**Background**

Makers and repairers of brushed motors turn the commutator of each armature, then need to know whether it came out round. One copper bar standing a few micrometres high makes the brushes bounce and spark. Checking by hand with a dial gauge is slow and depends on the operator. We need a bench-top commutator roundness tester that turns the armature, reads the copper and gives a verdict. It stands beside a lathe, in copper dust and light oil, at 15 to 30 °C.

**Goals**

- Compare the heights of neighbouring bars to within 1 µm, relative to the shaft's own bearing journals.
- Measure a full turn within 5 s. Serve 200 armatures an hour, 4,000 hours a year.
- Open for loading with one hand and no more than 15 N, and stay open.
- Take the drive's power away when opened. It must not return by itself.

**Constraints**

- Armatures: up to 2.5 kg; journals 6 to 15 mm in diameter and 85 to 200 mm apart; lamination stacks 25 to 65 mm and commutators 15 to 35 mm in diameter. One shaft end may project 80 mm beyond its support.
- Customers keep their own gauge probes: 8 mm h6 stem, ±1 mm stroke.
- The measuring fixture stays within 600 mm wide, 600 mm deep and 700 mm high, in every position. Separate units may stand beside it.
- The whole equipment weighs no more than 45 kg.
- A hand may push with 150 N on the end of any loading part, open or closed, without damage or tipping.
- Mains supply 230 V, 50 Hz. Ventilation openings in front of moving parts follow ISO 13857.
- 60 machines a year, at a works cost below €5,000 each.

## Design

**Loads and motions behind the brief**

1. **Two kinds of force.** Measuring forces are small: 2.5 kg is 25 N, plus a few newtons to turn the work. Handling forces are large: 150 N from a hand, and 200 × 4,000 = 800,000 openings a year. I keep the two on separate paths.

**Holding the armature by its journals**

2. **Vs, not centres.** Centres would measure against the centre holes, and any error between hole and journal would show as runout. Rollers would add their own runout to a 1 µm reading. Two fixed 90° Vs touch the journals themselves. Each V is a separate 3 mm plate of hardened O1, held by two M4 screws, because it wears.

3. **A short loop, mostly of steel.** Supports and probe stand on one C45 rail, 400 × 50 × 65 mm, and centre on its two 45° flanks. M8 screws and T-nuts clamp them. Under 30 N at mid-span the rail sags about 0.2 µm (F·L³/48EI, L = 358 mm, I ≈ 0.8 × 10⁶ mm⁴), and that stays constant through a turn.

4. **An aluminium base.** The base, 400 × 410 × 15 mm, carries little but rail and column, so it can be light: 2.46 l × 2.7 = 6.6 kg. The same plate in steel weighs 19 kg, and a 50 mm granite one 23 kg. Either takes the estimated 35 kg total past 45 kg. Standing loose, the fixture would tip under a hand's push on the open arm, so four 9 mm holes take M8 × 90 bolts through a bench top of up to 50 mm. The bolts come in the box, with 12 mm steel sleeves that bridge the height of the rubber feet; the model has only their holes yet.

5. **The probe reads from below.** Above the work it would stand in the way of loading. A bought rack-and-pinion stage lifts it from 3 mm below to 12 mm above its setting for a 34 mm commutator. With 8 mm journals that covers diameters of 10 to 40 mm.

6. **An end stop with room for the shaft.** A 10 mm rod meets the shaft's end. Its post stands 92 mm behind the right upright, which leaves room for the 80 mm projection. One solid piece would need a 102 × 20 × 71 mm blank and turn three quarters of it into chips, so the stop is a block, a bar and a post screwed together. The rail is set half a degree askew, so the belt urges the shaft against the rod.

**Turning it without disturbing it**

7. **A belt, not a roller.** A roller would dip at each slot of the stack and jolt the work. An elastic flat belt, 18 × 1.2 mm, bends over the stack by about 14°, which on a 54 mm stack is 6.5 mm of contact and bridges a 2 mm slot. Stretched 4.3 % at 5 N for 1 %, it pulls 21 N and presses with 21 × 2 sin 7° ≈ 5 N.

8. **The drive swings in an arm.** A NEMA 23 stepper drives a 30 mm pulley directly; three 24 mm idlers guide the belt. All are crowned by 0.3 mm to centre it. At 30 rpm of the work the motor turns at 30 × 55.2/31.2 = 53 rpm. The whole drive sits on one plate that closes the arm, so six screws free it for a belt change. The nearest idler turns only 11 mm behind the edge of the arm's notch, so the housing keeps a 4 mm wall round the notch, down to just above the belt.

9. **The arm moves in height.** At a fixed height, the belt that bends 11 mm over a 54 mm stack would miss a 25 mm stack by 3 mm. So the arm's carriage slides 70 mm on a 40 mm steel column. An M12 screw moves it and a bronze key holds its heading. The screw is self-locking, so a slackened clamp doesn't drop the arm.

**800,000 openings a year**

10. **Weight does the latching.** The arm's weight gives about 2.3 N m about its pivot and seats it on its stop against the belt. It swings 105°, past its balance, so it also stays open. The shell is milled 6061, because steel would weigh nearly three times as much in the hand.

11. **Flat stops and a damper.** A cam on the pivot shaft meets flat walls in the carriage. With 150 N at the nose, 150 × 332 = 50 N m acts at a mean lever of 14 mm: 3.5 kN on about 66 mm², or 53 MPa. The shaft is stressed more: 3.5 kN × 13 mm to the first bush bends its 15 mm with about 140 MPa, under half of C45's yield of about 300 MPa. A dropped arm brings about 1.9 J. A bought 3 J shock absorber takes that over the last 6°.

12. **Dry pivot.** Two PTFE-lined bushes, 15 × 17 × 15 mm, and two thrust washers need no grease that would collect copper dust. The nut tightens on a shoulder, which leaves 0.3 mm of end play, so it can't brake the arm.

13. **The arm is its own interlock.** A proximity sensor faces a lever on the pivot shaft. It sits in series with the stop and start buttons and the relay that feeds the motor driver. Lifting the arm drops the relay, and only the start button restores it. The stop button is an emergency stop, a latching red mushroom head 40 mm across on a yellow collar: a flush one is easily missed in haste, and lets go with the hand.

14. **Mains parts stand apart.** Supply, driver, measuring board and touch panel go in an earthed case beside the fixture. That keeps heat and mains away from the probe. The fan blows in through a fine filter; blowing out, it would draw copper dust in through every seam. Its slots are 4 mm wide, with the rotor at least 2.5 mm behind the panel's outer face.

**Making 60 a year**

- Castings would need patterns that 60 sets a year don't repay, so the blocks are milled from bar and plate, which asks for flat faces and open pockets.
- C45 is used for rail, supports, column and carriage. Rail flanks, column and pivot seat are ground.
- Shafts, pins, wheels and the height screw are turned.
- CuSn12 bronze is used for three parts that rub on steel: height nut, thrust washer, column key.
- Case floor, lid and panels are laser-cut 5052 sheet; only the floor is bent.
- Bought: motor, belt, bearings, bushes, stage, probe, shock absorber, sensor, case frame, button box, supply, driver, touch panel, fan, filter, connectors and fasteners.

**Building it**

1. Screw the feet and the rail to the base. Drop the T-nuts in at the slot's left end and fit their stop screw.
2. Fit support feet, uprights, probe stage, V plates and end stop.
3. Bolt down the column foot and clamp the column, with its nut pressed in.
4. Slide on the carriage with bushes and key. Add height screw, thrust washer, cap and knob.
5. Screw the pivot shaft to the arm housing and the lever to the shaft, hang the arm in the carriage and tighten the pivot nut. Set sensor and shock absorber.
6. Build the belt drive on its plate, close the arm and tension the belt from outside.
7. Build button box and case, bolt the base to the bench through the four sleeves, connect the earth lead, plug in and calibrate.

**Check against the brief**

- Bars within 1 µm: to be tested.
- Full turn within 5 s: met by calculation; a turn and a half at 30 rpm takes 3 s.
- 200 an hour: to be tested; 15 s of each 18 s remain for handling. Life over 800,000 openings: to be tested.
- Opening force: met by calculation, about 7 N at the nose. Stays open: met, it leans 25° past its balance and rests on its stop with 1.0 N m.
- Power off when opened: met, but only 0.7° off the stop, 1.3° at worst.
- Journals 6 to 15 mm: met, the Vs take 4 to 25 mm. The stop rod is on the axis only for 8 mm journals; at 15 mm it touches 5 mm off centre.
- Spacing 85 to 200 mm: met, 75 to 221 mm. Projection 80 mm: met, 86 mm with the stop rod still fully guided.
- Stacks and commutators: met, with 10 to 40 mm at the probe, and 70 mm of carriage travel for 20 mm of difference in stack radius. The largest stack with the smallest commutator clears the probe clamp by only 2 mm, and must end 25 mm or more from the probe's axis.
- 2.5 kg: met for the supports, which are laid out for 3 kg: 20 N on a V presses a 6 mm journal with about 240 MPa, below C45's yield. Whether the belt turns such an armature without slipping, with light oil on the stack, is to be tested.
- Customers' probes: met for the stem, 8 H7 bore, and for the ±1 mm stroke, which the stage sets to its middle. Only LVDT probes that suit the board's 3 V, 5 kHz supply can be read. Question to the buyer: which other kinds do customers own? Each needs its own input circuit.
- Fixture size: met; about 520 mm wide with the stop rod drawn out, 525 mm deep with the arm open, 600 mm high in mid-swing.
- Mass: about 35 kg, an estimate to be weighed.
- 15 to 30 °C: slow warming shifts neighbouring bars' readings alike; the case's cooling is still to be measured at 30 °C.
- 150 N push: met closed for a push down, with 140 of 300 MPa in the pivot shaft. Tipping: met by calculation, but only with the base bolted to the bench. A level push makes 150 × 0.30 = 45 N m on the closed nose and about 80 N m on the open one, against roughly 40 N m of the fixture's weight. The bolts stand 250 mm apart from front to back, so two of them share 80 / 0.25 = 320 N, a small load for M8. The bench must bear that moment, and the open stop the same 50 N m as the closed one. Level pushes without damage: to be tested.
- 230 V: met, 0.5 A through a 10 A inlet with a T2A fuse. ISO 13857: met at the fan: the rotor lies 2 + 0.5 = 2.5 mm behind the outer face, and 4 mm slots ask for 2 mm.
- Cost: not costed; the parts must be priced against the €5,000 before release. Stock material, the bought stage and case frame, and the three-piece stop serve it.

Not acceptable until checked: whether the single relay behind the emergency stop, and the single arm sensor, are reliable enough. The slow belt can be touched at the arm's notch while it runs. The wall round the notch covers the points where it meets the idlers, but leaves up to 12 mm open beside the belt. It can't cover where the belt runs onto the armature with about 5 N, so the pull on a dummy finger must be measured at both places. The cooling must be measured with all filters in place. With the fan off, the case's outlets stand open to copper dust, which could short its mains parts. The machine has to stand in that dust, so the floor's slots and the sides' holes need filters, which the model lacks; until they are fitted, the case must be kept clear of it.

Trade-offs I accept: the arm can't move along the rail, so the setter must place supports and probe to bring the stack fully under the belt. If the carriage is set much too low, the belt holds the arm off its stop and start is refused. The Vs need a drop of oil daily.

**To do next**

The model below has no second relay, no second arm sensor and no other probe input, should these prove needed. All three points hold up its release.

1. Bolt the base down, then push the nose with 150 N from all sides, open and closed.
2. Check the relay and the arm sensor, add the outlet filters, and measure the belt's pull on a dummy finger and the case's cooling.
3. Get the buyer's answer on probes, and price the parts.

design.py (build123d, millimetres) builds the pieces and their assembly, and ends with product, the parts list, where each made piece names the folder of its shop programs. Its other words: bodies: what moves as one, the first standing still; joins: how the copies of a body hold; joints: a tree, each at 0 in the pose drawn; stops: copies that meet at the end of a range; couples: gears, screws, belts and cables; followers: pushed along until they touch; order: each copy with the way it comes from, and how far; show: about six seconds of the product at work; beside: lies by the product; yearly: how many are made in a year; spec: the ratings, loads, sizes and flows of such a product; drives: what moves each axis; tools: tool points with their payload; unit: two parts of one bought reducer or screw; harnesses: wires and cables with their ends, holds and runs, cut to length; tolerances: datums, sizes and fits that matter, by piece. Part 1 of 5:

FILE: design.py
"""Armature commutator roundness tester: V supports and a probe stage on a rail, a belt arm on a column, a button box and a control case."""

import math

from build123d import *

# x runs along the rail from its middle, y backward from the work axis, z up from the bench.

UP, DOWN = (0, 0, 1), (0, 0, -1)
RIGHT, LEFT = (1, 0, 0), (-1, 0, 0)
BACK, FRONT = (0, 1, 0), (0, -1, 0)
BOTH = (-1, 1)
STANDING = (Align.CENTER, Align.CENTER, Align.MIN)
HANGING = (Align.CENTER, Align.CENTER, Align.MAX)

# ---- Standard sizes, by thread
PITCH = {3: 0.5, 4: 0.7, 5: 0.8, 6: 1, 8: 1.25, 10: 1.5, 12: 1.75}
TAP_DRILL = {3: 2.5, 4: 3.3, 5: 4.2, 6: 5, 8: 6.8, 10: 8.5, 12: 10.2}
CLEARANCE = {3: 3.4, 4: 4.5, 5: 5.5, 6: 6.6, 8: 9}
COUNTERBORE = {3: 6, 4: 7.5, 6: 11}
CAP_HEAD = {3: (5.5, 2.5), 4: (7, 3), 5: (8.5, 4), 6: (10, 5), 8: (13, 6)}  # ISO 4762: head, key
BUTTON_HEAD = {3: (5.7, 1.65, 2), 4: (7.6, 2.2, 2.5), 5: (9.5, 2.75, 3), 6: (10.5, 3.3, 4)}  # ISO 7380: head, height, key
WASHER = {4: (4.3, 9, 0.8), 6: (6.4, 12, 1.6)}  # ISO 7089: bore, outside, thickness
NUT = {4: (7, 3.2), 5: (8, 4.7), 8: (13, 4), 12: (18, 10.8)}  # across flats, height; M8 x 1 is a thin nut
LOCK_COLLAR = (16.9, 14.4, 3.6)  # ISO 7040 M12: root, top, height
HEX_HEAD = {4: (7, 2.8), 6: (10, 4)}  # ISO 4017: across flats, height
THUMB_HEAD = {3: (12, 2.5, 7.5, 6), 4: (16, 3.5, 9.5, 8)}  # DIN 464: head, its thickness, height, collar
THUMB_L = 10
HEAD_SINK = 4.4  # counterbore of an M4 cap screw
RELIEF = {12: 9.4}  # DIN 76 thread relief
GRIND_RELIEF_W, GRIND_RELIEF_DEPTH = 2, 0.2  # run-out for the wheel at a ground shoulder
CENTRE_DEPTH = 3  # 60 degree centre hole
DRILL_POINT = 0.3  # length of a 118 degree point, in diameters
LEAD_IN, EDGE = 0.5, 1  # chamfers
BEARING_GRIP = 0.01  # seats for outer rings are bored this much under size

# ---- Base
RUBBER_FOOT_D, RUBBER_FOOT_SOLE, RUBBER_FOOT_H = 25, 21, 12
RUBBER_FOOT_HOLE, RUBBER_FOOT_SINK, RUBBER_FOOT_SEAT = 5.3, 11, 3.4
RUBBER_FOOT_WASHER = 12.6
RUBBER_FOOT_INSET, RUBBER_FOOT_THREAD_L = 40, 10
BASE_W, BASE_T = 400, 15
BASE_FRONT = -123
BASE_BACK = BASE_FRONT + 410  # rear edge
DECK = RUBBER_FOOT_H + BASE_T  # top of the base plate
BASE_FEET = [(s * (BASE_W / 2 - RUBBER_FOOT_INSET), y) for s in BOTH for y in (BASE_FRONT + RUBBER_FOOT_INSET, BASE_BACK - RUBBER_FOOT_INSET)]
SPARE_HOLES = [(-182, -116 + 17 * k) for k in range(3)] + [(0, 130)]  # M5, for accessories
SPARE_SINK = 9
MOTOR_CLIP_AT = (-150, BASE_BACK - 10)  # screw of the motor cable's clip
PROBE_CLIP_AT = (-90, BASE_BACK - 40)  # screw of the probe cable's clip
SENSOR_CLIP_AT = (-20, BASE_BACK - 10)  # screw of the sensor cable's clip
BASE_EARTH_AT = (-180, 254)  # screw of the fixture's earth lead
BENCH_HOLES = [(s * 150, y) for s in BOTH for y in (-50, 200)]  # for M8 bolts to the bench, each through a sleeve as high as the feet; clear of the button cable

# ---- Rail
RAIL_L, RAIL_W, RAIL_H = BASE_W, 50, 65
RAIL_FLANK = 15  # two flanks at 45 degrees centre the feet and the saddle
RAIL_LEDGE = RAIL_H - RAIL_FLANK
RAIL_WAY = (-178, 161)  # the flanks run between the two ledges
RAIL_SLOT_W, RAIL_SLOT = 10, (-161, 146)  # T-slot DIN 650; centres of its ends; the Vs stand 75 to 221 apart, or 236 with the left upright turned round
RAIL_LIP, RAIL_CHANNEL_W, RAIL_CHANNEL_H = 12, 18, 8
RAIL_FLOOR = RAIL_H - RAIL_LIP - RAIL_CHANNEL_H
RAIL_ENTRY, RAIL_ENTRY_CORNER = 18.5, 4.5  # the cutter and the nuts go in from above at the slot's left end
RAIL_STOP_M, RAIL_STOP_THREAD_L = 6, 10  # a screw in the entry's floor then keeps the nuts under the lips
CROSS_SLOT_W, CROSS_SLOT_L = 7, 34  # the rail is set half a degree askew, right end back, so that the belt urges the work to the stop; it is drawn square
CROSS_RELIEF_W, CROSS_RELIEF_H = 13, 36
RAIL_SCREWS = [(-188, 10), (170, -16)]
TEE_HEAD, TEE_HEAD_H, TEE_NECK, TEE_H = 15, 6, 9.6, 12  # DIN 508 M8 x 10
CLAMP_WASHER = (8.4, 19, 3)
SLIDER_ROOF = RAIL_H + 2  # feet and saddle clear the rail's top
SLIDER_ROOF_W = RAIL_W - 2 * (SLIDER_ROOF - RAIL_LEDGE)
SLIDER_LAND = 1

# ---- Work supports; heights count from the deck, x from the foot's inner face
WORK_H = 215
WORK_Z = DECK + WORK_H
LEFT_SUPPORT_X, RIGHT_SUPPORT_X = -111, 26
FOOT_L, FOOT_W, FOOT_TOP = 38, RAIL_W, 85
FOOT_SCREW_X = 27
TOWER_L, TOWER_W, TOWER_TOP = 17, 34, 124
UPRIGHT_T, UPRIGHT_W = 12, 20
UPRIGHT_BACK = 7  # depth of the foot's groove
UPRIGHT_FACE = UPRIGHT_BACK - UPRIGHT_T
UPRIGHT_PLAY = 0.06
UPRIGHT_BOTTOM, UPRIGHT_TOP = 88, 221
UPRIGHT_SCREW_H = 107
UPRIGHT_TRAVEL = (-20, 8)
HEAD_W, HEAD_BOTTOM, HEAD_NOTCH_W = 50, 178, 30
HEAD_FILLET = 3
JOURNAL_D = 8  # of the sample; the Vs take 4 to 25
VEE_T, VEE_BOTTOM = 3, 188
VEE_ROOT = WORK_H - JOURNAL_D / 2 * math.sqrt(2)  # 90 degree V
VEE_RELIEF_D = 2
VEE_SCREWS = [(s * 18, 199) for s in BOTH]
VEE_THREAD_L = 6.5

# ---- End stop; x counts from the right upright's outer face
STOP_X = RIGHT_SUPPORT_X + UPRIGHT_BACK
STOP_W = 20
STOP_BLOCK_L, STOP_BLOCK_BOTTOM = 13, 157
STOP_BLOCK_SCREWS_H = (164, 176)
STOP_BAR_L, STOP_BAR_T, STOP_BAR_BOTTOM = 92, 10, 191
STOP_SCREW_Y, STOP_THREAD_L = 5, 7.5
STOP_POST_L, STOP_POST_TOP = 10, 228
STOP_ROD_D, STOP_ROD_PLAY = 10, 0.04
STOP_TIP_D, STOP_TIP_L = 4, 6
STOP_ROD_L = 113
STOP_ROD_TRAVEL = STOP_ROD_L - STOP_POST_L - STOP_TIP_L

# ---- Sample armature: (from x, to x, diameter)
SHAFT_END = STOP_X + STOP_BAR_L + STOP_POST_L - STOP_ROD_L
SHAFT_L = 140
SHAFT_ROOM = 3  # between its shoulder and the left V, for laying it in by hand
SHAFT_BODY = (LEFT_SUPPORT_X - UPRIGHT_FACE + VEE_T + SHAFT_ROOM, 15, 13)
STACK = (-76, -24, 54)
STACK_SLOTS = 14
REAR_WINDING, FRONT_WINDING = (-92, STACK[0], 50), (STACK[1], -21, 50)
BAND = (FRONT_WINDING[1], -14, 52)
RISER = (BAND[1], -10, 49)
COMMUTATOR = (RISER[1], 12, 34)
COMMUTATOR_CORE_D, COMMUTATOR_BARS, COMMUTATOR_SLOT = 30, 2 * STACK_SLOTS, 0.6

# ---- Probe stage; heights count from the deck
SADDLE_X = (-65, -1)
SADDLE_W, SADDLE_TOP, SADDLE_CHAMFER = 40, 92, 1.5
SADDLE_SCREW_X = -55
STAGE_PLATE_X, STAGE_PLATE_W, STAGE_PLATE_TOP = (-45, -40), 35, 134
STAGE_PLATE_SCREW_Y, STAGE_PLATE_SEAT, STAGE_PLATE_THREAD_L = 13, 78, 7  # screwed from below
STAGE_X, STAGE_SPLIT = (STAGE_PLATE_X[1], -14), -23
STAGE_W, STAGE_L, STAGE_MID = 25, 42, 116
STAGE_HOLES = [(s * 8, STAGE_MID + t * 12) for s in BOTH for t in BOTH]
STAGE_TRAVEL = (-3, 12)
STAGE_RACK_W, STAGE_RACK_PLAY = 4, 0.4
STAGE_STOP, STAGE_STOP_W = (14, 5), 7  # the rack's carrier, below and above the pinion
STAGE_GIB_D, STAGE_GIB_PITCH = 2.5, 13
STAGE_THREAD_L = (6, 4.6)  # in body and slide
DOVETAIL_ROOT, DOVETAIL_DEPTH, DOVETAIL_ANGLE, DOVETAIL_PLAY = 10, 4, 60, 0.08
STAGE_LOCK_X, STAGE_LOCK_H, STAGE_LOCK_TIP = 2.2, 108, 2.4  # from the split; its height; across its tip
STAGE_LEAD = 18  # mm a turn of the knob
STAGE_KNOB_X, STAGE_KNOB_D, STAGE_KNOB_L = -30, 13, 15
STAGE_STEM_D, STAGE_STEM_L = 6, 12
BRACKET_X, BRACKET_BOTTOM, BRACKET_TOP = (STAGE_X[1], -8), 96, 161
BRACKET_SHELF_X, BRACKET_SHELF_T = -31, 5
PROBE_X = 5
PROBE_CLAMP_END, PROBE_CLAMP_W, PROBE_CLAMP_T = 13, 22, 10  # its end meets the right upright before the cable meets that upright's screw
PROBE_CLAMP_SCREWS = [(-17, s * 5) for s in BOTH]
PROBE_SLIT_ROOT, PROBE_PINCH_X, PROBE_SLIT_W = -11, -2.5, 1
PROBE_PINCH_THREAD_L = 17
PROBE_D = 8  # 8 h6 gauge stem in an 8 H7 bore
PROBE_TIP_H = WORK_H - COMMUTATOR[2] / 2
PROBE_BODY_L, PROBE_NOSE_L, PROBE_TAIL_L, PROBE_STROKE = 54, 20, 6, 1

# ---- Column; heights count from the deck
COLUMN_X, COLUMN_Y = 53, 192
COLUMN_D, COLUMN_H = 40, 260
COLUMN_PLAY, COLUMN_SEAT_PLAY = 0.04, 0.01  # in the carriage and in the foot
KEYWAY_W, KEYWAY_DEPTH, KEYWAY_BOTTOM = 10, 4.5, 138
KEY_X, KEY_Z = (COLUMN_D / 2 - KEYWAY_DEPTH, 22), (-24, 12)  # from the column's axis and the pivot's height
KEY_W, CARRIAGE_KEYWAY_W = KEYWAY_W - 0.07, KEYWAY_W - 0.03  # the arm keeps its heading within 0.2 degrees
KEY_ROOM = 0.1  # behind the key, and at each end of its lug
KEY_LUG_X, KEY_LUG_Z = 24.5, -15
KEY_SEAT_D, KEY_SEAT_X, KEY_SEAT_W = 25, 26, 6  # the lug's seat in the carriage, cut by a disc
KEY_SCOOP_D, KEY_SCOOP = 8, 1.5  # it beds the head of the stop screw
SOCKET_FLANGE, SOCKET_FLANGE_T = 80, 13
SOCKET_D, SOCKET_H = 76, 78
SOCKET_BOLTS = [(s * 32, t * 32) for s in BOTH for t in BOTH]
SOCKET_BOLT_SINK = 6.5
SOCKET_LUG_W, SOCKET_SLIT_W, SOCKET_SLIT_H = 35, 1.5, 38
SOCKET_LUG_FILLET = 10.5
SOCKET_PINCH_AT, SOCKET_PINCH_PITCH, SOCKET_POCKET_W = (-31, 62), 14, 12  # y and height between the two pinch screws
SOCKET_PINCH = [(SOCKET_PINCH_AT[0], SOCKET_PINCH_AT[1] + s * SOCKET_PINCH_PITCH / 2) for s in BOTH]
SOCKET_PINCH_SEAT, SOCKET_PINCH_THREAD_L = 11, 11  # from the slit's middle
CARRIAGE_W, CARRIAGE_H = 60, 60
CARRIAGE_Y = (-32, 68)  # from the column's axis
PIVOT_H, PIVOT_OFFSET = 220, 43
PIVOT_Y, PIVOT_Z = COLUMN_Y + PIVOT_OFFSET, DECK + PIVOT_H
CARRIAGE_SCREW_L = 75
CAP_D, CAP_H, CAP_ROOF, CAP_BORE = 50, 77, 10, 42
CAP_FLANGE_D, CAP_FLANGE_T, CAP_FILLET = 70, 9, 2
CAP_UNDERCUT_D, CAP_UNDERCUT_W = 48, 3
CAP_SCREW_R, CAP_THREAD_L = 30, 8.5
CAP_SCREWS = [(s * CAP_SCREW_R * math.sqrt(0.5), t * CAP_SCREW_R * math.sqrt(0.5)) for s in BOTH for t in BOTH]
CAP_Z = PIVOT_Z + CARRIAGE_H / 2
HEIGHT_M, HEIGHT_THREAD_L = 12, 90
HEIGHT_COLLAR_D, HEIGHT_COLLAR_T, THRUST_BORE, THRUST_T = 22, 5, 14.2, 2
HEIGHT_JOURNAL_D, HEIGHT_JOURNAL_PLAY, HEIGHT_END_PLAY = 14, 0.06, 0.2
HEIGHT_JOURNAL_L = THRUST_T + CAP_ROOF + HEIGHT_END_PLAY
HEIGHT_COLLAR_Z = CAP_Z + CAP_H - CAP_ROOF - THRUST_T  # the collar's top
HEIGHT_NUT_D, HEIGHT_NUT_L, HEIGHT_NUT_GRIP = 20, 20, 0.04
HEIGHT_WELL_D, HEIGHT_WELL_L = 14, 95
HEIGHT_TRAVEL = (DECK + COLUMN_H - HEIGHT_COLLAR_Z + HEIGHT_COLLAR_T, 20)
KEY_STOP_H = PIVOT_H + HEIGHT_TRAVEL[1] + KEY_Z[1] - KEY_SCOOP + CAP_HEAD[4][0] / 2
KNOB_D, KNOB_H, KNOB_HUB_D, KNOB_HUB_H = 50, 34, 18, 17  # DIN 6336
KNOB_BORE, KNOB_BORE_L, KNOB_STUD_L, KNOB_PLAY = 10, 18, 16, 0.03
KNOB_SCREW_M, KNOB_SCREW_L, KNOB_SCREW_H = 5, 5, 9
KNOB_FLAT_Y, KNOB_FLAT_L = 4, 6  # the set screw stands on this flat, between its two shoulders

# ---- Arm: x forward from the pivot, y upward, z leftward from the housing's right face
ARM_X, ARM_TILT, ARM_SWING = -4, 9.5, 105
ARM_TAIL, ARM_NOSE, ARM_H, ARM_W = -33, 332, 72, 48
ARM_CORNER, ARM_WALL, ARM_RIM, ARM_CHAMFER = 10, 5, 2.5, 1
NOTCH = [(110, -ARM_H / 2), (282, -ARM_H / 2), (247, -1), (138, -1)]
NOTCH_FILLET = 6.5
ARM_GUARD = [(117, -21), (269, -17), (249, 3), (136, 3)]  # less the notch, a wall that keeps fingers from the idlers; its ends stop 2 to 5 above the belt
ARM_PAD_END, ARM_PAD_T = 30, 12  # the wall is thicker under the pivot flange
ARM_PLATE_T, ARM_PLATE_PLAY = 6, 0.15
ARM_PLATE_Z = ARM_W - ARM_PLATE_T
ARM_SCREWS = [(-24, 27), (-24, -27), (115, 27), (10, -27), (323, 27), (323, -27)]
ARM_BOSS_R, ARM_POCKET_FILLET, ARM_THREAD_L = 5, 6.5, 8
HUB_FLANGE_D, HUB_FLANGE_T, HUB_BOSS_D = 50, 6, 30
HUB_SPIGOT_D, HUB_SPIGOT_L, HUB_SPIGOT_PLAY = 20, 4, 0.04
HUB_SCREWS = [(20, 0), (0, 20), (-20, 0), (0, -20)]
HUB_L = COLUMN_X - CARRIAGE_W / 2 - ARM_X

# ---- Pivot; depths count from the carriage's left face
# The arm's weight, 2.27 N m, seats it on its lower stop against 1.2 of the belt, 0.25 of the shock absorber's spring and 0.2 of friction.
# Swung up, it leans 25 degrees past its balance, and lies on its upper stop with 1.0 N m.
PIVOT_D, PIVOT_PLAY = 15, 0.03
BUSH_D, BUSH_L, BUSH_JOINT = 17, 15, 0.2  # ISO 3547
CAM_R, CAM_ANGLE = 24, -135  # nose of the stop cam on the shaft's boss
CAM_FLANK = 180 + CAM_ANGLE + ARM_TILT  # from the nose to each flank's normal; with the arm down the rear flank stands upright
CAM_ROOM_D, CAM_ROOM_DEPTH, CAM_ROOM_CORNER, CAM_WALL_L = 36, 9, 9, 30
NUT_ROOM_D, NUT_ROOM_FLOOR = 32, 48
SLIDE_WASHER, PIVOT_END_PLAY = (16, 30, 1.5), 0.3  # ISO 6525: bore, outside, thickness
CAM_END = CAM_ROOM_DEPTH - SLIDE_WASHER[2]
PIVOT_SHOULDER = NUT_ROOM_FLOOR + SLIDE_WASHER[2] + PIVOT_END_PLAY  # the nut clamps its washer here, and so can't brake the arm
PIVOT_WASHER = (12.5, 28, 4)  # hardened: bore, outside, thickness
PIVOT_M, PIVOT_THREAD_L, PIVOT_END = 12, 18.5, 71

# ---- Arm lever, on the cam's rear flank; drops count down from the pivot
LEVER_X, LEVER_W, LEVER_T = -38, 12, 8  # its middle on the carriage, width, thickness
LEVER_Z = ARM_X - COLUMN_X - LEVER_X  # its middle on the arm
LEVER_TOP, LEVER_KNEE, LEVER_DROP, LEVER_FILLET = 2, 23, 66, 3.5
LEVER_LEAN = 3  # its leg points at the pivot, and stands square to the shock absorber in mid-stroke
LEVER_SCREW_DROPS, LEVER_THREAD_L = (4, 13), 10

# ---- Arm sensor and shock absorber, both M8 x 1, behind the lever's leg
FINE_M, FINE_PITCH = 8, 1
SENSOR_DROP, SENSOR_GAP = 42, 1  # it lets go 0.7 degrees off the stop, 1.3 at worst, where the belt still pulls the work with 2.5 times its drag
SENSOR_L, SENSOR_TAIL_D, SENSOR_TAIL_L = 40, 5, 4
ABSORBER_DROP, ABSORBER_STROKE, ABSORBER_SPARE = 60, 7, 1  # it brakes the last 6 degrees, 1.9 J if the arm is dropped, and the cam stops the arm before it bottoms
ABSORBER_L, ABSORBER_FLATS, ABSORBER_FLATS_L = 41, 6, 4
ABSORBER_ROD_D, ABSORBER_PISTON_D, ABSORBER_PISTON_L, ABSORBER_GUIDE_L, ABSORBER_PLAY = 2.8, 5, 3, 8, 0.1
ABSORBER_BUTTON_D, ABSORBER_BUTTON_H = 6.5, 5
ABSORBER_NOSE = ABSORBER_BUTTON_H + ABSORBER_SPARE
SENSOR_BRACKET = [(-46, -68), (-22, -68), (16, -30), (16, 0), (-18, 0), (-46, -36)]  # x and z on the carriage
SENSOR_BRACKET_T, SENSOR_BRACKET_CORNER = 8, 5
SENSOR_SCREWS, SENSOR_THREAD_L = [(x, -23) for x in (-14, 8)], 10

# ---- Belt drive
MOTOR_AT = (62, 0)
MOTOR_SIDE, MOTOR_L, MOTOR_FRONT, MOTOR_REAR, MOTOR_CORNER = 56.4, 56, 5, 14, 4
MOTOR_PITCH, MOTOR_PILOT, MOTOR_PILOT_H, MOTOR_PILOT_PLAY = 47.14, 38.1, 1.6, 0.1  # NEMA 23
MOTOR_SHAFT_D, MOTOR_SHAFT_L, MOTOR_FLAT, MOTOR_FLAT_L = 6.35, 21, 5.85, 15
MOTOR_HOLES = [(s * MOTOR_PITCH / 2, t * MOTOR_PITCH / 2) for s in BOTH for t in BOTH]
MOTOR_OUTLET_D, MOTOR_OUTLET_L = 9, 5
BELT_W, BELT_T, BELT_Z = 18, 1.2, 26
BELT_L = 570  # elastic, 5 N for 1 %: stretched 4.3 % on its path of 594.5 it pulls 21 N, and presses on the stack with 5 N
CROWN_H, TRACK_LAND = 0.3, 1.5  # ISO 22: the crown of all four wheels centres the belt, clear of the rims
TRACK_W, TRACK_RIM, TRACK_RIM_H = BELT_W + 2 * TRACK_LAND, 1, 2
WHEEL_W = TRACK_W + 2 * TRACK_RIM
WHEEL_Z = BELT_Z - WHEEL_W / 2
PULLEY_D, PULLEY_HUB_D, PULLEY_HUB_L, PULLEY_SCREW_Z = 30, 18, 7.5, WHEEL_W + 2.5
SET_SCREW_L = 6
IDLER_D, IDLER_BORE = 24, 14
IDLERS = [(96, -13), (304, -15.5), (294, 15.5)]  # rear, nose, tensioner
TENSION_TRAVEL = (-8, 12)  # 4.7 less to 10.5 more of path
TENSION_SLEEVE = (4.3, 12, 10)  # under the tensioner's screw; the jack screw pushes it
JACK_AT, JACK_BLOCK, JACK_SCREW_L = (274, IDLERS[-1][1]), (10, 24, TENSION_SLEEVE[2]), 35
JACK_HOLES = [(0, s * 7.5) for s in BOTH]
ARM_PLATE_TAPS = [(place[0] + x, place[1] + y) for place, holes in ((MOTOR_AT, MOTOR_HOLES), (JACK_AT, JACK_HOLES)) for x, y in holes]
IDLER_BEARING = (8, 16, 5, 10.6)  # 688: bore, outside, width, inner ring
IDLER_PIN_D, IDLER_SHOULDER_D, IDLER_SHOULDER_L, IDLER_PIN_END, IDLER_THREAD_L = 14, 10, 1, 2.5, 7
IDLER_FLATS, IDLER_GROOVE_W, IDLER_GROOVE_DEPTH, IDLER_GROOVE_RUN = 12, 12.2, 1.5, 4  # each pin's flats stand in a groove of the plate, so it can't turn with its screw
IDLER_FOOT = ARM_PLATE_Z + IDLER_GROOVE_DEPTH - WHEEL_Z
IDLER_GROOVES = [[(x + way + s * IDLER_GROOVE_RUN, y) for s, way in zip(BOTH, travel)] for (x, y), travel in zip(IDLERS, ((0, 0), (0, 0), TENSION_TRAVEL))]
CIRCLIP_GROOVE_D, CIRCLIP_GROOVE_W, CIRCLIP_T = 7.6, 0.9, 0.8  # DIN 471

# ---- Cables and their holders
MOTOR_CABLE_D, PROBE_CABLE_D, BUTTON_CABLE_D, SENSOR_CABLE_D = 7, 4, 5, 3
CLIP_W, CLIP_T, CLIP_BEND, CLIP_HOLE, CLIP_LEGS_T = 10, 1.2, 1, 4.4, 2.6
CLIP_REACH, CLIP_END = 8, 5  # from the cable's skin to the screw, and on to the legs' end
ARM_CLIP_AT = (0, -MOTOR_CABLE_D / 2 - CLIP_REACH)  # screw of the clip that holds the motor cable on the pivot's axis
CLIP_POST_H, CLIP_POST_THREAD_L = 45, 8
TIE_MOUNT_W, TIE_MOUNT_H, TIE_H = 19, 4, 7

# ---- Button box
BOX_AT, BOX_TURN = (-297, 2), 10
BOX_W, BOX_L, BOX_H, BOX_SPLIT = 80, 130, 80, 41
BOX_WALL, BOX_CORNER, BOX_EDGE = 3, 5, 1.5
BOX_SCREWS = [(s * 32, t * 57) for s in BOTH for t in BOTH]
BOX_BOSS_D, BOX_SCREW_SINK, BOX_SCREW_MOUTH, BOX_THREAD_L = 15, 6, 1.2, 14
BOX_ENTRY_H, BOX_ENTRY_D, BOX_ARCH_R = 34, 16, 13
GROMMET_D, GROMMET_LIP = 21, 2
BOX_TIE_Y = -14  # a tie takes the cable's pull
BUTTON_PITCH, BUTTON_HOLE, BUTTON_NOTCH = 45, 22.3, (3.2, 24.1)  # IEC 60947-5-1, 22 mm devices
BEZEL_D, BEZEL_H, BARREL_D, BARREL_L = 29.5, 11, 22, 18
BEZEL_NECK_D, BEZEL_NECK_H, BEZEL_ROUND = 27, 5, 2.5
BUTTON_D, BUTTON_TRAVEL, BUTTON_DEPTH = 22.5, 4, 52
MUSHROOM_D, MUSHROOM_H, MUSHROOM_ROUND, MUSHROOM_COLLAR_D = 40, 12, 4, 50  # the emergency stop's head and its yellow collar
BUTTON_NUT_Z, BUTTON_NUT_T = -2, 5
CONTACT_X, CONTACT_W, CONTACT_L = -10, 9.6, 38
LEGEND_W, LEGEND_REACH, LEGEND_T, LEGEND_FRAME_L, LEGEND_FRAME_T = 31, 31, 2, 15, 4
LABEL_L, LABEL_W, LABEL_T = 9, 26, 0.8
LABEL_AT = (LEGEND_REACH - LEGEND_FRAME_L / 2, 0, LEGEND_FRAME_T - LEGEND_T - LABEL_T)

# ---- Control case, a catalogue frame with the maker's own floor, lid and panels: x from its middle, y from its front, z from its underside
CASE_W = 430
CASE_D, CASE_H = 310, 235
CASE_AT = (-445 - CASE_W / 2, 20, RUBBER_FOOT_H)
POST_W, POST_D, POST_REBATE_W, POST_REBATE_D, POST_BEVEL = 22, 30, 11, 6, 2
SHEET_T, SHEET_BEND, SHEET_GAP = 2, 2, 0.3
FRONT_T = 3
SIDE_L = CASE_D - POST_D - SHEET_T
SIDE_WEB, SIDE_FLANGE_W, SIDE_FLANGE_T = 5.5, 23, 8
SIDE_VENTS, SIDE_VENT_D = 24, 3.5
SIDE_GROOVES, SIDE_GROOVE_PITCH, SIDE_GROOVE_W, SIDE_GROOVE_DEPTH = 8, 22.7, 2, 1.5
COVER_LAP = 15
CASE_SCREW_INSET, CASE_THREAD_L = 16.5, 10
END_SCREWS = [(s * (CASE_W / 2 - CASE_SCREW_INSET), CASE_H / 2 + t * (CASE_H / 2 - SHEET_T - SIDE_FLANGE_T / 2)) for s in BOTH for t in BOTH]
COVER_SCREW_PITCH = 110
COVER_SCREWS = [(s * (CASE_W / 2 - CASE_SCREW_INSET), POST_D + SIDE_L / 2 + k * COVER_SCREW_PITCH) for s in BOTH for k in (-1, 0, 1)]
CASE_RAIL_L, CASE_RAIL_W, CASE_RAIL_T = CASE_W - 2 * (SIDE_FLANGE_W + 1), 15, SIDE_FLANGE_T
CASE_RAIL_Y = (POST_REBATE_D + CASE_RAIL_W / 2, CASE_D - SHEET_T - CASE_RAIL_W / 2)  # front and lower rails
CASE_RAIL_Z = (SHEET_T + CASE_RAIL_T / 2, CASE_H - SHEET_T - CASE_RAIL_T / 2)
PANEL_SCREW_X, COVER_END_SCREW_X = 66, 100  # into the rails
PANEL_SCREWS = [(s * PANEL_SCREW_X, z) for z in CASE_RAIL_Z for s in BOTH]
COVER_SCREWS += [(s * COVER_END_SCREW_X, y) for y in CASE_RAIL_Y for s in BOTH]
CASE_FEET = [(s * 170, y) for s in BOTH for y in (45, 275)]
VENT_W, VENT_PITCH = 5, 10
FLOOR_VENT_Y, FLOOR_VENT_L, FLOOR_VENTS = 42, 36, 24
ROCKER_AT, ROCKER_RIM, ROCKER_CUT, ROCKER_DEPTH, ROCKER_TILT = (168, 48), (31, 25, 2.2), (28.5, 22), 17, 8
ROCKER_TABS = [(x, s * 5.5) for x in (0, 10) for s in BOTH]
ROCKER_HOLE = (ROCKER_CUT[1], ROCKER_CUT[0] + 0.2)  # longer in a panel over 1.5 thick
TAB_W, TAB_T, INLET_TAB_L, ROCKER_TAB_L = 6.3, 0.8, 8, 9
SCREEN_AT, SCREEN_RIM, SCREEN_CUT, SCREEN_DEPTH, SCREEN_VIEW = (-30, CASE_H / 2), (267, 182, 6), (251, 166), 39, (198, 112)
SCREEN_HOLE = [side + 0.5 for side in SCREEN_CUT]  # the middle of the cut-out's +1/0
SCREEN_CLAMP_Y, SCREEN_CLAMP_Z, SCREEN_CLAMP, SCREEN_GLASS_GAP = 55, -14, 10, 1.2
SCREEN_PORTS = {"network": (12, 8, 14), "USB": (13, 6, 12), "serial": (9, 12, 6), "power": (16, 16, 8)}  # mouth and depth, in its underside
SCREEN_PORT_PITCH, SCREEN_PORT_Z = 42, -27
FAN_AT, FAN_SIDE, FAN_T, FAN_PITCH, FAN_BORE, FAN_HUB = (-20, 128), 120, 25, 105, 115.6, 42
FAN_FLANGE, FAN_STRUT, FAN_BLADES = 4, 3.4, 7
FAN_HOLES = [(s * FAN_PITCH / 2, t * FAN_PITCH / 2) for s in BOTH for t in BOTH]
FAN_SCREWS = [(FAN_AT[0] + x, FAN_AT[1] + z) for x, z in FAN_HOLES]
GUARD_WIRE, GUARD_EYE, GUARD_LIFT, GUARD_CRANK, GUARD_WELD = 1.6, 6, 3, (62, 67), 0.3
GUARD_RINGS = [12 + 7.5 * k for k in range(7)]  # radii
FILTER_SIDE, FILTER_T, FILTER_FLANGE, FILTER_SINK_D = 124, 11, 3, 11  # on the rear panel's outside, held by the fan's outer screws
FAN_VENTS, FAN_VENT_PITCH, FAN_VENT_W, FAN_VENT_BRIDGE = 16, 7, 4, 4  # ISO 13857: slots up to 4 wide, 2 or more from the blades
INLET_AT, INLET_RIM, INLET_CUT, INLET_DEPTH = (165, 60), (31, 36, 3), (27.5, 32), 24  # IEC 60320 C14
INLET_PINS = [(-7, 3), (7, 3), (0, 7)]  # live, neutral, earth
SOCKETS = {"Motor": (115, 60, 6), "Button": (-100, 60, 3), "Probe": (-165, 60, 5), "Sensor": (-120, 105, 4)}  # x, z, pins
GX_THREAD, GX_HOLE, GX_FRONT, GX_BACK, GX_CUP, GX_PLUG_L = 16, 16.2, 11.5, 7.5, 4.5, 39
GX_PIN_R = 3.8
SUPPLY_AT, SUPPLY_SIZE, SUPPLY_STEP = (60, 110), (129, 97, 30), 17
SUPPLY_HOLES = [(s * 52.5, t * 38.5) for s in BOTH for t in BOTH]
SUPPLY_SCREWS = [(SUPPLY_AT[0] + x, SUPPLY_AT[1] + y) for x, y in SUPPLY_HOLES]
SUPPLY_ENDS, SUPPLY_END_PITCH, SUPPLY_END_H = 7, 9.5, 17
SUPPLY_THREAD_L, SUPPLY_HOLE_L = 2, 3.6  # a screw that enters further than the thread can touch live parts
DRIVER_AT, DRIVER_SIZE, DRIVER_SOLE, DRIVER_PITCH = (60, 203), (118, 76, 34), 3, 112
DRIVER_SCREWS = [(DRIVER_AT[0] + s * DRIVER_PITCH / 2, DRIVER_AT[1]) for s in BOTH]
DRIVER_BLOCK_L, DRIVER_BLOCK_D, DRIVER_BLOCK_X, DRIVER_END_H = 32, 10, 22, 18
BOARD_AT, BOARD_SIZE, STANDOFF_H = (-110, 170), (160, 100, 1.6), 10
BOARD_HOLES = [(k * 75, t * 45) for k in (-1, 0, 1) for t in BOTH]
BOARD_SCREWS = [(BOARD_AT[0] + x, BOARD_AT[1] + y) for x, y in BOARD_HOLES]
BOARD_HOLE_D, BOARD_CORNER = 3.2, 2
HEADERS = {  # reference; x, y and turn of pin 1 on the board; nets from pin 1 on
    "supply": ("J1", (73, -31, 90), "+24V GND +24VM"),
    "probe": ("J2", (-54, 42, 180), "EXC+ EXC- SIG+ SIG- GND"),
    "buttons": ("J3", (20, 42, 180), "ARM START STOP"),
    "driver": ("J4", (63, 42, 180), "PUL+ PUL- +5V DIR- +5V ENA-"),
    "panel": ("J5", (24, -43, 180), "+24VT GND RS485_B RS485_A"),
    "fan": ("J6", (73, 24, 90), "+24VP GND"),
    "sensor": ("J8", (-9, 42, 180), "+24VB GND ARM"),
}
EARTH_AT, LUG_T = (162, 195), 0.8
STUD_M, STUD_L = 4, 12  # flush-head clinch studs
FRONT_BOND_AT, FIXTURE_BOND_AT = (132, 55), (75, 40)  # x and z inside the front panel, and outside the rear one
REAR_BONDS_AT = [(-135, 55), (115, 115), (-165, 115)]  # for the panel itself, the motor cable and the probe cable
LID_BOND_AT = (-150, 85)
FLOOR_BONDS_AT = [(FRONT_BOND_AT[0], 50), (REAR_BONDS_AT[0][0], 255), (158, 236), LID_BOND_AT]  # for the front panel, the rear panel and left side, the right side, the lid
SIDE_BOND_Y, SIDE_BOND_Z = 80, SHEET_T + SIDE_FLANGE_T - CASE_H / 2  # two earth points on each side's lower flange, from its middle
EARTH_WASHER = (4.3, 8, 0.5)  # DIN 6797, pressed flat
TIE_MOUNTS_AT = [(180, 215, 0), (175, 75, 0), (140, 175, 0), (135, 250, 0), (30, 282, 90), (-15, 225, 0), (-60, 85, 45), (-25, 262, -45), (-50, 268, -20)]  # x, y, turn


# ---------------------------------------------------------------- Features


def at(point, axis=UP, x_dir=None):
    """The place whose z axis points along axis."""
    return Location(Plane(point, x_dir=x_dir or (BACK if abs(axis[0]) == 1 else RIGHT if axis[0] == 0 else UP), z_dir=axis))


def polar(radius, angle):
    return radius * math.cos(math.radians(angle)), radius * math.sin(math.radians(angle))


def across(width):
    return -width / 2, width / 2


def block(x, y, z, mode=Mode.ADD):
    """A box between two values on each axis."""
    with Locations((min(x), min(y), min(z))):
        Box(abs(x[1] - x[0]), abs(y[1] - y[0]), abs(z[1] - z[0]), align=Align.MIN, mode=mode)


def disc(d, z0, z1, mode=Mode.ADD):
    """A round step on the z axis."""
    with Locations((0, 0, min(z0, z1))):
        Cylinder(d / 2, abs(z1 - z0), align=STANDING, mode=mode)


def slot(start, end, width, mode=Mode.ADD):
    """In a sketch, along x between the centres of its ends."""
    with Locations(((start[0] + end[0]) / 2, start[1])):
        SlotCenterToCenter(end[0] - start[0], width, mode=mode)


def bore(points, face, d, depth):
    """Flat-bottomed or through holes in the face that looks along face."""
    with Locations(*[at(p, face) for p in points]):
        Cylinder(d / 2, depth, align=HANGING, mode=Mode.SUBTRACT)


def drill(points, face, d, depth):
    """Blind holes that end in the drill's point."""
    bore(points, face, d, depth)
    with Locations(*[at(p, face) * Pos(0, 0, -depth) for p in points]):
        Cone(0, d / 2, DRILL_POINT * d, align=HANGING, mode=Mode.SUBTRACT)


def tap(points, face, m, depth):
    """Blind tapped holes, drilled three pitches deeper than the thread."""
    bore(points, face, m, depth)
    drill(points, face, TAP_DRILL[m], depth + 3 * PITCH[m])


def counterbore(points, face, m, through, sink):
    bore(points, face, CLEARANCE[m], through)
    bore(points, face, COUNTERBORE[m], sink)


def rims(part, d, z):
    """The round edges of that diameter at that height."""
    return part.edges().filter_by(GeomType.CIRCLE).filter_by(lambda e: abs(e.radius - d / 2) < 0.001 and abs(e.arc_center.Z - z) < 0.001)


def slider_section(width, top):
    """Cross section of what rides on the rail's two flanks."""
    flank = width / 2 - SLIDER_LAND
    bottom = RAIL_LEDGE + RAIL_W / 2 - flank
    roof = SLIDER_ROOF_W / 2
    with BuildSketch(Plane.YZ) as section:
        Polygon((0, SLIDER_ROOF), (roof, SLIDER_ROOF), (flank, bottom), (width / 2, bottom), (width / 2, top), (0, top), align=None)
        mirror(about=Plane.YZ)
    return section.sketch


def make_ring(bore_d, outside, height):
    with BuildPart() as ring:
        disc(outside, 0, height)
        disc(bore_d, 0, height, Mode.SUBTRACT)
    return ring.part


# ---------------------------------------------------------------- Base and rail


def make_base_plate():
    """Origin on the top face, under the middle of the rail."""
    with BuildPart() as plate:
        block(across(BASE_W), (BASE_FRONT, BASE_BACK), (-BASE_T, 0))
        chamfer(plate.edges().group_by(Axis.Z)[-1], EDGE)
        bore([(x, y, 0) for x, y in RAIL_SCREWS] + [(COLUMN_X + x, COLUMN_Y + y, 0) for x, y in SOCKET_BOLTS], UP, 6, BASE_T)
        bore([(x, y, 0) for x, y in (MOTOR_CLIP_AT, PROBE_CLIP_AT, SENSOR_CLIP_AT, BASE_EARTH_AT)], UP, 4, BASE_T)
        bore([(x, y, 0) for x, y in BENCH_HOLES], UP, CLEARANCE[8], BASE_T)
        with Locations(*SPARE_HOLES):
            CounterSinkHole(5 / 2, SPARE_SINK / 2, counter_sink_angle=90)
        tap([(x, y, -BASE_T) for x, y in BASE_FEET], DOWN, 5, RUBBER_FOOT_THREAD_L)
    return plate.part


def make_rail():
    """Origin in the middle of the sole."""
    top = RAIL_W / 2 - RAIL_FLANK
    with BuildPart() as rail:
        Box(RAIL_L, RAIL_W, RAIL_LEDGE, align=STANDING)
        with BuildSketch(Plane.YZ.offset(RAIL_WAY[0])):
            Polygon((-RAIL_W / 2, RAIL_LEDGE), (RAIL_W / 2, RAIL_LEDGE), (top, RAIL_H), (-top, RAIL_H), align=None)
        extrude(amount=RAIL_WAY[1] - RAIL_WAY[0])
        for width, height in ((RAIL_SLOT_W, RAIL_H - RAIL_FLOOR), (RAIL_CHANNEL_W, RAIL_CHANNEL_H)):
            with BuildSketch(Plane.XY.offset(RAIL_FLOOR)):
                slot(*[(x, 0) for x in RAIL_SLOT], width)
            extrude(amount=height, mode=Mode.SUBTRACT)
        with BuildSketch(Plane.XY.offset(RAIL_FLOOR)):
            with Locations((RAIL_SLOT[0], 0)):
                RectangleRounded(RAIL_ENTRY, RAIL_ENTRY, RAIL_ENTRY_CORNER)
        extrude(amount=RAIL_H - RAIL_FLOOR, mode=Mode.SUBTRACT)
        tap([(RAIL_SLOT[0], 0, RAIL_FLOOR)], UP, RAIL_STOP_M, RAIL_STOP_THREAD_L)
        for width, height in ((CROSS_SLOT_W, RAIL_LEDGE), (CROSS_RELIEF_W, CROSS_RELIEF_H)):
            with BuildSketch():
                with Locations(*[(x, 0) for x, _ in RAIL_SCREWS]):
                    SlotCenterToCenter(CROSS_SLOT_L, width, rotation=90)
            extrude(amount=height, mode=Mode.SUBTRACT)
    return rail.part


# ---------------------------------------------------------------- Work supports: origin on the deck, under the foot's inner face


def make_support_foot():
    with BuildPart() as foot:
        extrude(slider_section(FOOT_W, FOOT_TOP), amount=FOOT_L, dir=RIGHT)
        block((0, TOWER_L), across(TOWER_W), (FOOT_TOP, TOWER_TOP))
        chamfer(foot.edges().filter_by(Axis.Z).group_by(Axis.Z)[-1], EDGE)
        block((0, UPRIGHT_BACK), across(UPRIGHT_W), (0, TOWER_TOP), Mode.SUBTRACT)
        bore([(FOOT_SCREW_X, 0, FOOT_TOP)], UP, CLEARANCE[8], FOOT_TOP)
        bore([(TOWER_L, 0, UPRIGHT_SCREW_H)], RIGHT, 6, TOWER_L)
    return foot.part


def make_upright():
    stem = (UPRIGHT_W - UPRIGHT_PLAY) / 2
    root = UPRIGHT_TOP - HEAD_NOTCH_W / 2
    half = [(stem, UPRIGHT_BOTTOM), (stem, HEAD_BOTTOM), (HEAD_W / 2, HEAD_BOTTOM), (HEAD_W / 2, UPRIGHT_TOP), (HEAD_NOTCH_W / 2, UPRIGHT_TOP)]
    with BuildPart() as upright:
        with BuildSketch(Plane.YZ.offset(UPRIGHT_FACE)) as outline:
            Polygon(*half, (0, root), *[(-y, z) for y, z in reversed(half)], align=None)
            fillet(outline.vertices().filter_by(lambda v: abs(v.X) < UPRIGHT_W / 2 and v.Y > UPRIGHT_BOTTOM + 1), HEAD_FILLET)
            with Locations((0, UPRIGHT_SCREW_H - sum(UPRIGHT_TRAVEL) / 2)):  # the M6 screw meets the slot's ends
                SlotOverall(UPRIGHT_TRAVEL[1] - UPRIGHT_TRAVEL[0] + 6, CLEARANCE[6], rotation=90, mode=Mode.SUBTRACT)
        extrude(amount=UPRIGHT_T)
        tap([(UPRIGHT_FACE, y, z) for y, z in VEE_SCREWS], LEFT, 4, VEE_THREAD_L)
        bore([(UPRIGHT_BACK, 0, z) for z in STOP_BLOCK_SCREWS_H], RIGHT, 4, UPRIGHT_T)
    return upright.part


def make_v_plate():
    mouth = UPRIGHT_TOP - VEE_ROOT
    half = [(HEAD_W / 2, VEE_BOTTOM), (HEAD_W / 2, UPRIGHT_TOP), (mouth, UPRIGHT_TOP)]
    with BuildPart() as plate:
        with BuildSketch(Plane.YZ.offset(UPRIGHT_FACE - VEE_T)):
            Polygon(*half, (0, VEE_ROOT), *[(-y, z) for y, z in reversed(half)], align=None)
        extrude(amount=VEE_T)
        bore([(UPRIGHT_FACE, 0, VEE_ROOT)], RIGHT, VEE_RELIEF_D, VEE_T)  # run-out for the grinding wheel
        bore([(UPRIGHT_FACE, y, z) for y, z in VEE_SCREWS], RIGHT, CLEARANCE[4], VEE_T)
    return plate.part


# ---------------------------------------------------------------- End stop: origin on the deck, under each piece's left face


def make_stop_block():
    with BuildPart() as part:
        block((0, STOP_BLOCK_L), across(STOP_W), (STOP_BLOCK_BOTTOM, STOP_BAR_BOTTOM))
        counterbore([(STOP_BLOCK_L, 0, z) for z in STOP_BLOCK_SCREWS_H], RIGHT, 4, STOP_BLOCK_L, HEAD_SINK)
        tap([(STOP_BLOCK_L / 2, s * STOP_SCREW_Y, STOP_BAR_BOTTOM) for s in BOTH], UP, 4, STOP_THREAD_L)
    return part.part


def make_stop_bar():
    top = STOP_BAR_BOTTOM + STOP_BAR_T
    with BuildPart() as bar:
        block((0, STOP_BAR_L), across(STOP_W), (STOP_BAR_BOTTOM, top))
        counterbore([(STOP_BLOCK_L / 2, s * STOP_SCREW_Y, top) for s in BOTH], UP, 4, STOP_BAR_T, HEAD_SINK)
        tap([(STOP_BAR_L, s * STOP_SCREW_Y, top - STOP_BAR_T / 2) for s in BOTH], RIGHT, 4, STOP_THREAD_L)
    return bar.part


def make_stop_post():
    with BuildPart() as post:
        block((0, STOP_POST_L), across(STOP_W), (STOP_BAR_BOTTOM, STOP_POST_TOP))
        bore([(STOP_POST_L, 0, WORK_H)], RIGHT, STOP_ROD_D, STOP_POST_L)  # H7
        bore([(STOP_POST_L / 2, -STOP_W / 2, WORK_H)], FRONT, 4, STOP_W / 2)
        counterbore([(STOP_POST_L, s * STOP_SCREW_Y, STOP_BAR_BOTTOM + STOP_BAR_T / 2) for s in BOTH], RIGHT, 4, STOP_POST_L, HEAD_SINK)
    return post.part


def make_stop_rod():
    """Origin at the hardened tip."""
    r = (STOP_ROD_D - STOP_ROD_PLAY) / 2
    with BuildPart() as rod:
        with BuildSketch(Plane.XZ):
            Polygon((0, 0), (STOP_TIP_D / 2, 0), (r, STOP_TIP_L), (r, STOP_ROD_L), (0, STOP_ROD_L), align=None)
        revolve(axis=Axis.Z)
        chamfer(rims(rod, 2 * r, STOP_ROD_L), LEAD_IN)
    return rod.part


# ---------------------------------------------------------------- Probe stage: origin on the deck, as for the rail


def make_saddle():
    with BuildPart() as saddle:
        extrude(Pos(SADDLE_X[0], 0, 0) * slider_section(SADDLE_W, SADDLE_TOP), amount=SADDLE_X[1] - SADDLE_X[0], dir=RIGHT)
        chamfer(saddle.edges().group_by(Axis.Z)[-1], SADDLE_CHAMFER)
        bore([(SADDLE_SCREW_X, 0, SADDLE_TOP)], UP, CLEARANCE[8], SADDLE_TOP)
        counterbore([(sum(STAGE_PLATE_X) / 2, s * STAGE_PLATE_SCREW_Y, 0) for s in BOTH], DOWN, 3, SADDLE_TOP, STAGE_PLATE_SEAT)
    return saddle.part


def make_stage_plate():
    with BuildPart() as plate:
        block(STAGE_PLATE_X, across(STAGE_PLATE_W), (SADDLE_TOP, STAGE_PLATE_TOP))
        bore([(STAGE_PLATE_X[0], y, z) for y, z in STAGE_HOLES], LEFT, CLEARANCE[3], STAGE_PLATE_X[1] - STAGE_PLATE_X[0])
        tap([(sum(STAGE_PLATE_X) / 2, s * STAGE_PLATE_SCREW_Y, SADDLE_TOP) for s in BOTH], DOWN, 3, STAGE_PLATE_THREAD_L)
    return plate.part


def make_probe_bracket():
    with BuildPart() as bracket:
        block(BRACKET_X, across(STAGE_W), (BRACKET_BOTTOM, BRACKET_TOP))
        block((BRACKET_SHELF_X, BRACKET_X[0]), across(STAGE_W), (BRACKET_TOP - BRACKET_SHELF_T, BRACKET_TOP))
        bore([(BRACKET_X[1], y, z) for y, z in STAGE_HOLES], RIGHT, CLEARANCE[3], BRACKET_X[1] - BRACKET_X[0])
        bore([(x, y, BRACKET_TOP) for x, y in PROBE_CLAMP_SCREWS], UP, 3, BRACKET_SHELF_T)
    return bracket.part


def make_probe_clamp():
    top, middle = BRACKET_TOP + PROBE_CLAMP_T, BRACKET_TOP + PROBE_CLAMP_T / 2
    with BuildPart() as clamp:
        block((BRACKET_SHELF_X, PROBE_CLAMP_END), across(PROBE_CLAMP_W), (BRACKET_TOP, top))
        bore([(PROBE_X, 0, top)], UP, PROBE_D, PROBE_CLAMP_T)
        bore([(x, y, top) for x, y in PROBE_CLAMP_SCREWS], UP, CLEARANCE[3], PROBE_CLAMP_T)
        tap([(PROBE_PINCH_X, PROBE_CLAMP_W / 2, middle)], BACK, 3, PROBE_PINCH_THREAD_L)  # pinch screw from behind
        bore([(PROBE_PINCH_X, PROBE_CLAMP_W / 2, middle)], BACK, CLEARANCE[3], PROBE_CLAMP_W / 2)
        block((PROBE_SLIT_ROOT, PROBE_CLAMP_END), across(PROBE_SLIT_W), (BRACKET_TOP, top), Mode.SUBTRACT)
    return clamp.part


# ---------------------------------------------------------------- Column: origins on its axis


def socket_boss():
    """With a lug in front, for the pinch screws, and one behind."""
    with BuildSketch() as boss:
        Circle(SOCKET_D / 2)
        Rectangle(SOCKET_LUG_W, SOCKET_FLANGE)
        corners = boss.vertices().group_by(Axis.Y)
        fillet(corners[1] + corners[-2], SOCKET_LUG_FILLET)
    return boss.sketch

def make_column_foot():
    with BuildPart() as foot:
        Box(SOCKET_FLANGE, SOCKET_FLANGE, SOCKET_FLANGE_T, align=STANDING)
        extrude(socket_boss(), amount=SOCKET_H)
        disc(COLUMN_D, 0, SOCKET_H, Mode.SUBTRACT)  # H7
        chamfer(rims(foot, COLUMN_D, SOCKET_H), EDGE)
        counterbore([(x, y, SOCKET_FLANGE_T) for x, y in SOCKET_BOLTS], UP, 6, SOCKET_FLANGE_T, SOCKET_BOLT_SINK)
        with BuildSketch(Plane.YZ.offset(SOCKET_PINCH_SEAT)):  # flat seat for the pinch screws' heads
            with Locations(SOCKET_PINCH_AT):
                SlotCenterToCenter(SOCKET_PINCH_PITCH, SOCKET_POCKET_W, rotation=90)
        extrude(amount=SOCKET_D / 2, mode=Mode.SUBTRACT)
        bore([(SOCKET_PINCH_SEAT, y, z) for y, z in SOCKET_PINCH], RIGHT, CLEARANCE[6], SOCKET_PINCH_SEAT)
        tap([(0, y, z) for y, z in SOCKET_PINCH], RIGHT, 6, SOCKET_PINCH_THREAD_L)
        block(across(SOCKET_SLIT_W), (-SOCKET_FLANGE / 2, 0), (SOCKET_SLIT_H, SOCKET_H), Mode.SUBTRACT)
        block(across(SOCKET_FLANGE), (-SOCKET_FLANGE / 2, 0), (SOCKET_SLIT_H, SOCKET_SLIT_H + SOCKET_SLIT_W), Mode.SUBTRACT)  # frees the two jaws
    return foot.part


def make_column():
    """The keyway is open at the top, where a screw's head ends the key's travel."""
    d, seat = COLUMN_D - COLUMN_PLAY, COLUMN_D - COLUMN_SEAT_PLAY
    with BuildPart() as column:
        disc(d, 0, COLUMN_H)
        disc(seat, 0, SOCKET_H)
        chamfer(rims(column, seat, 0) + rims(column, d, COLUMN_H), EDGE)
        bore([(0, 0, COLUMN_H)], UP, HEIGHT_NUT_D, HEIGHT_NUT_L)  # H7
        drill([(0, 0, COLUMN_H)], UP, HEIGHT_WELL_D, HEIGHT_WELL_L)
        with BuildSketch(Plane.YZ.offset(COLUMN_D / 2 - KEYWAY_DEPTH)):
            with Locations((0, COLUMN_H)):
                SlotOverall(2 * (COLUMN_H - KEYWAY_BOTTOM), KEYWAY_W, rotation=90)
        extrude(amount=KEYWAY_DEPTH, mode=Mode.SUBTRACT)
        bore([(KEY_X[0], 0, KEY_STOP_H)], RIGHT, 4, KEY_X[0])
    return column.part


def make_column_key():
    """Origin as for the carriage, which takes it along by its lug. The clamp screw presses it on the keyway's floor."""
    with BuildPart() as key:
        block(KEY_X, across(KEY_W), KEY_Z)
        with Locations((0, 0, KEY_LUG_Z)):
            block((KEY_X[1], KEY_LUG_X), across(KEY_W), across(KEY_SEAT_W - 2 * KEY_ROOM))
        bore([(KEY_X[1], 0, KEY_Z[1] - KEY_SCOOP + KEY_SCOOP_D / 2)], RIGHT, KEY_SCOOP_D, KEY_X[1])
    return key.part


def make_height_nut():
    with BuildPart() as nut:
        disc(HEIGHT_NUT_D + HEIGHT_NUT_GRIP, 0, HEIGHT_NUT_L)
        chamfer(nut.edges().filter_by(GeomType.CIRCLE), LEAD_IN)
        disc(HEIGHT_M, 0, HEIGHT_NUT_L, Mode.SUBTRACT)
    return nut.part
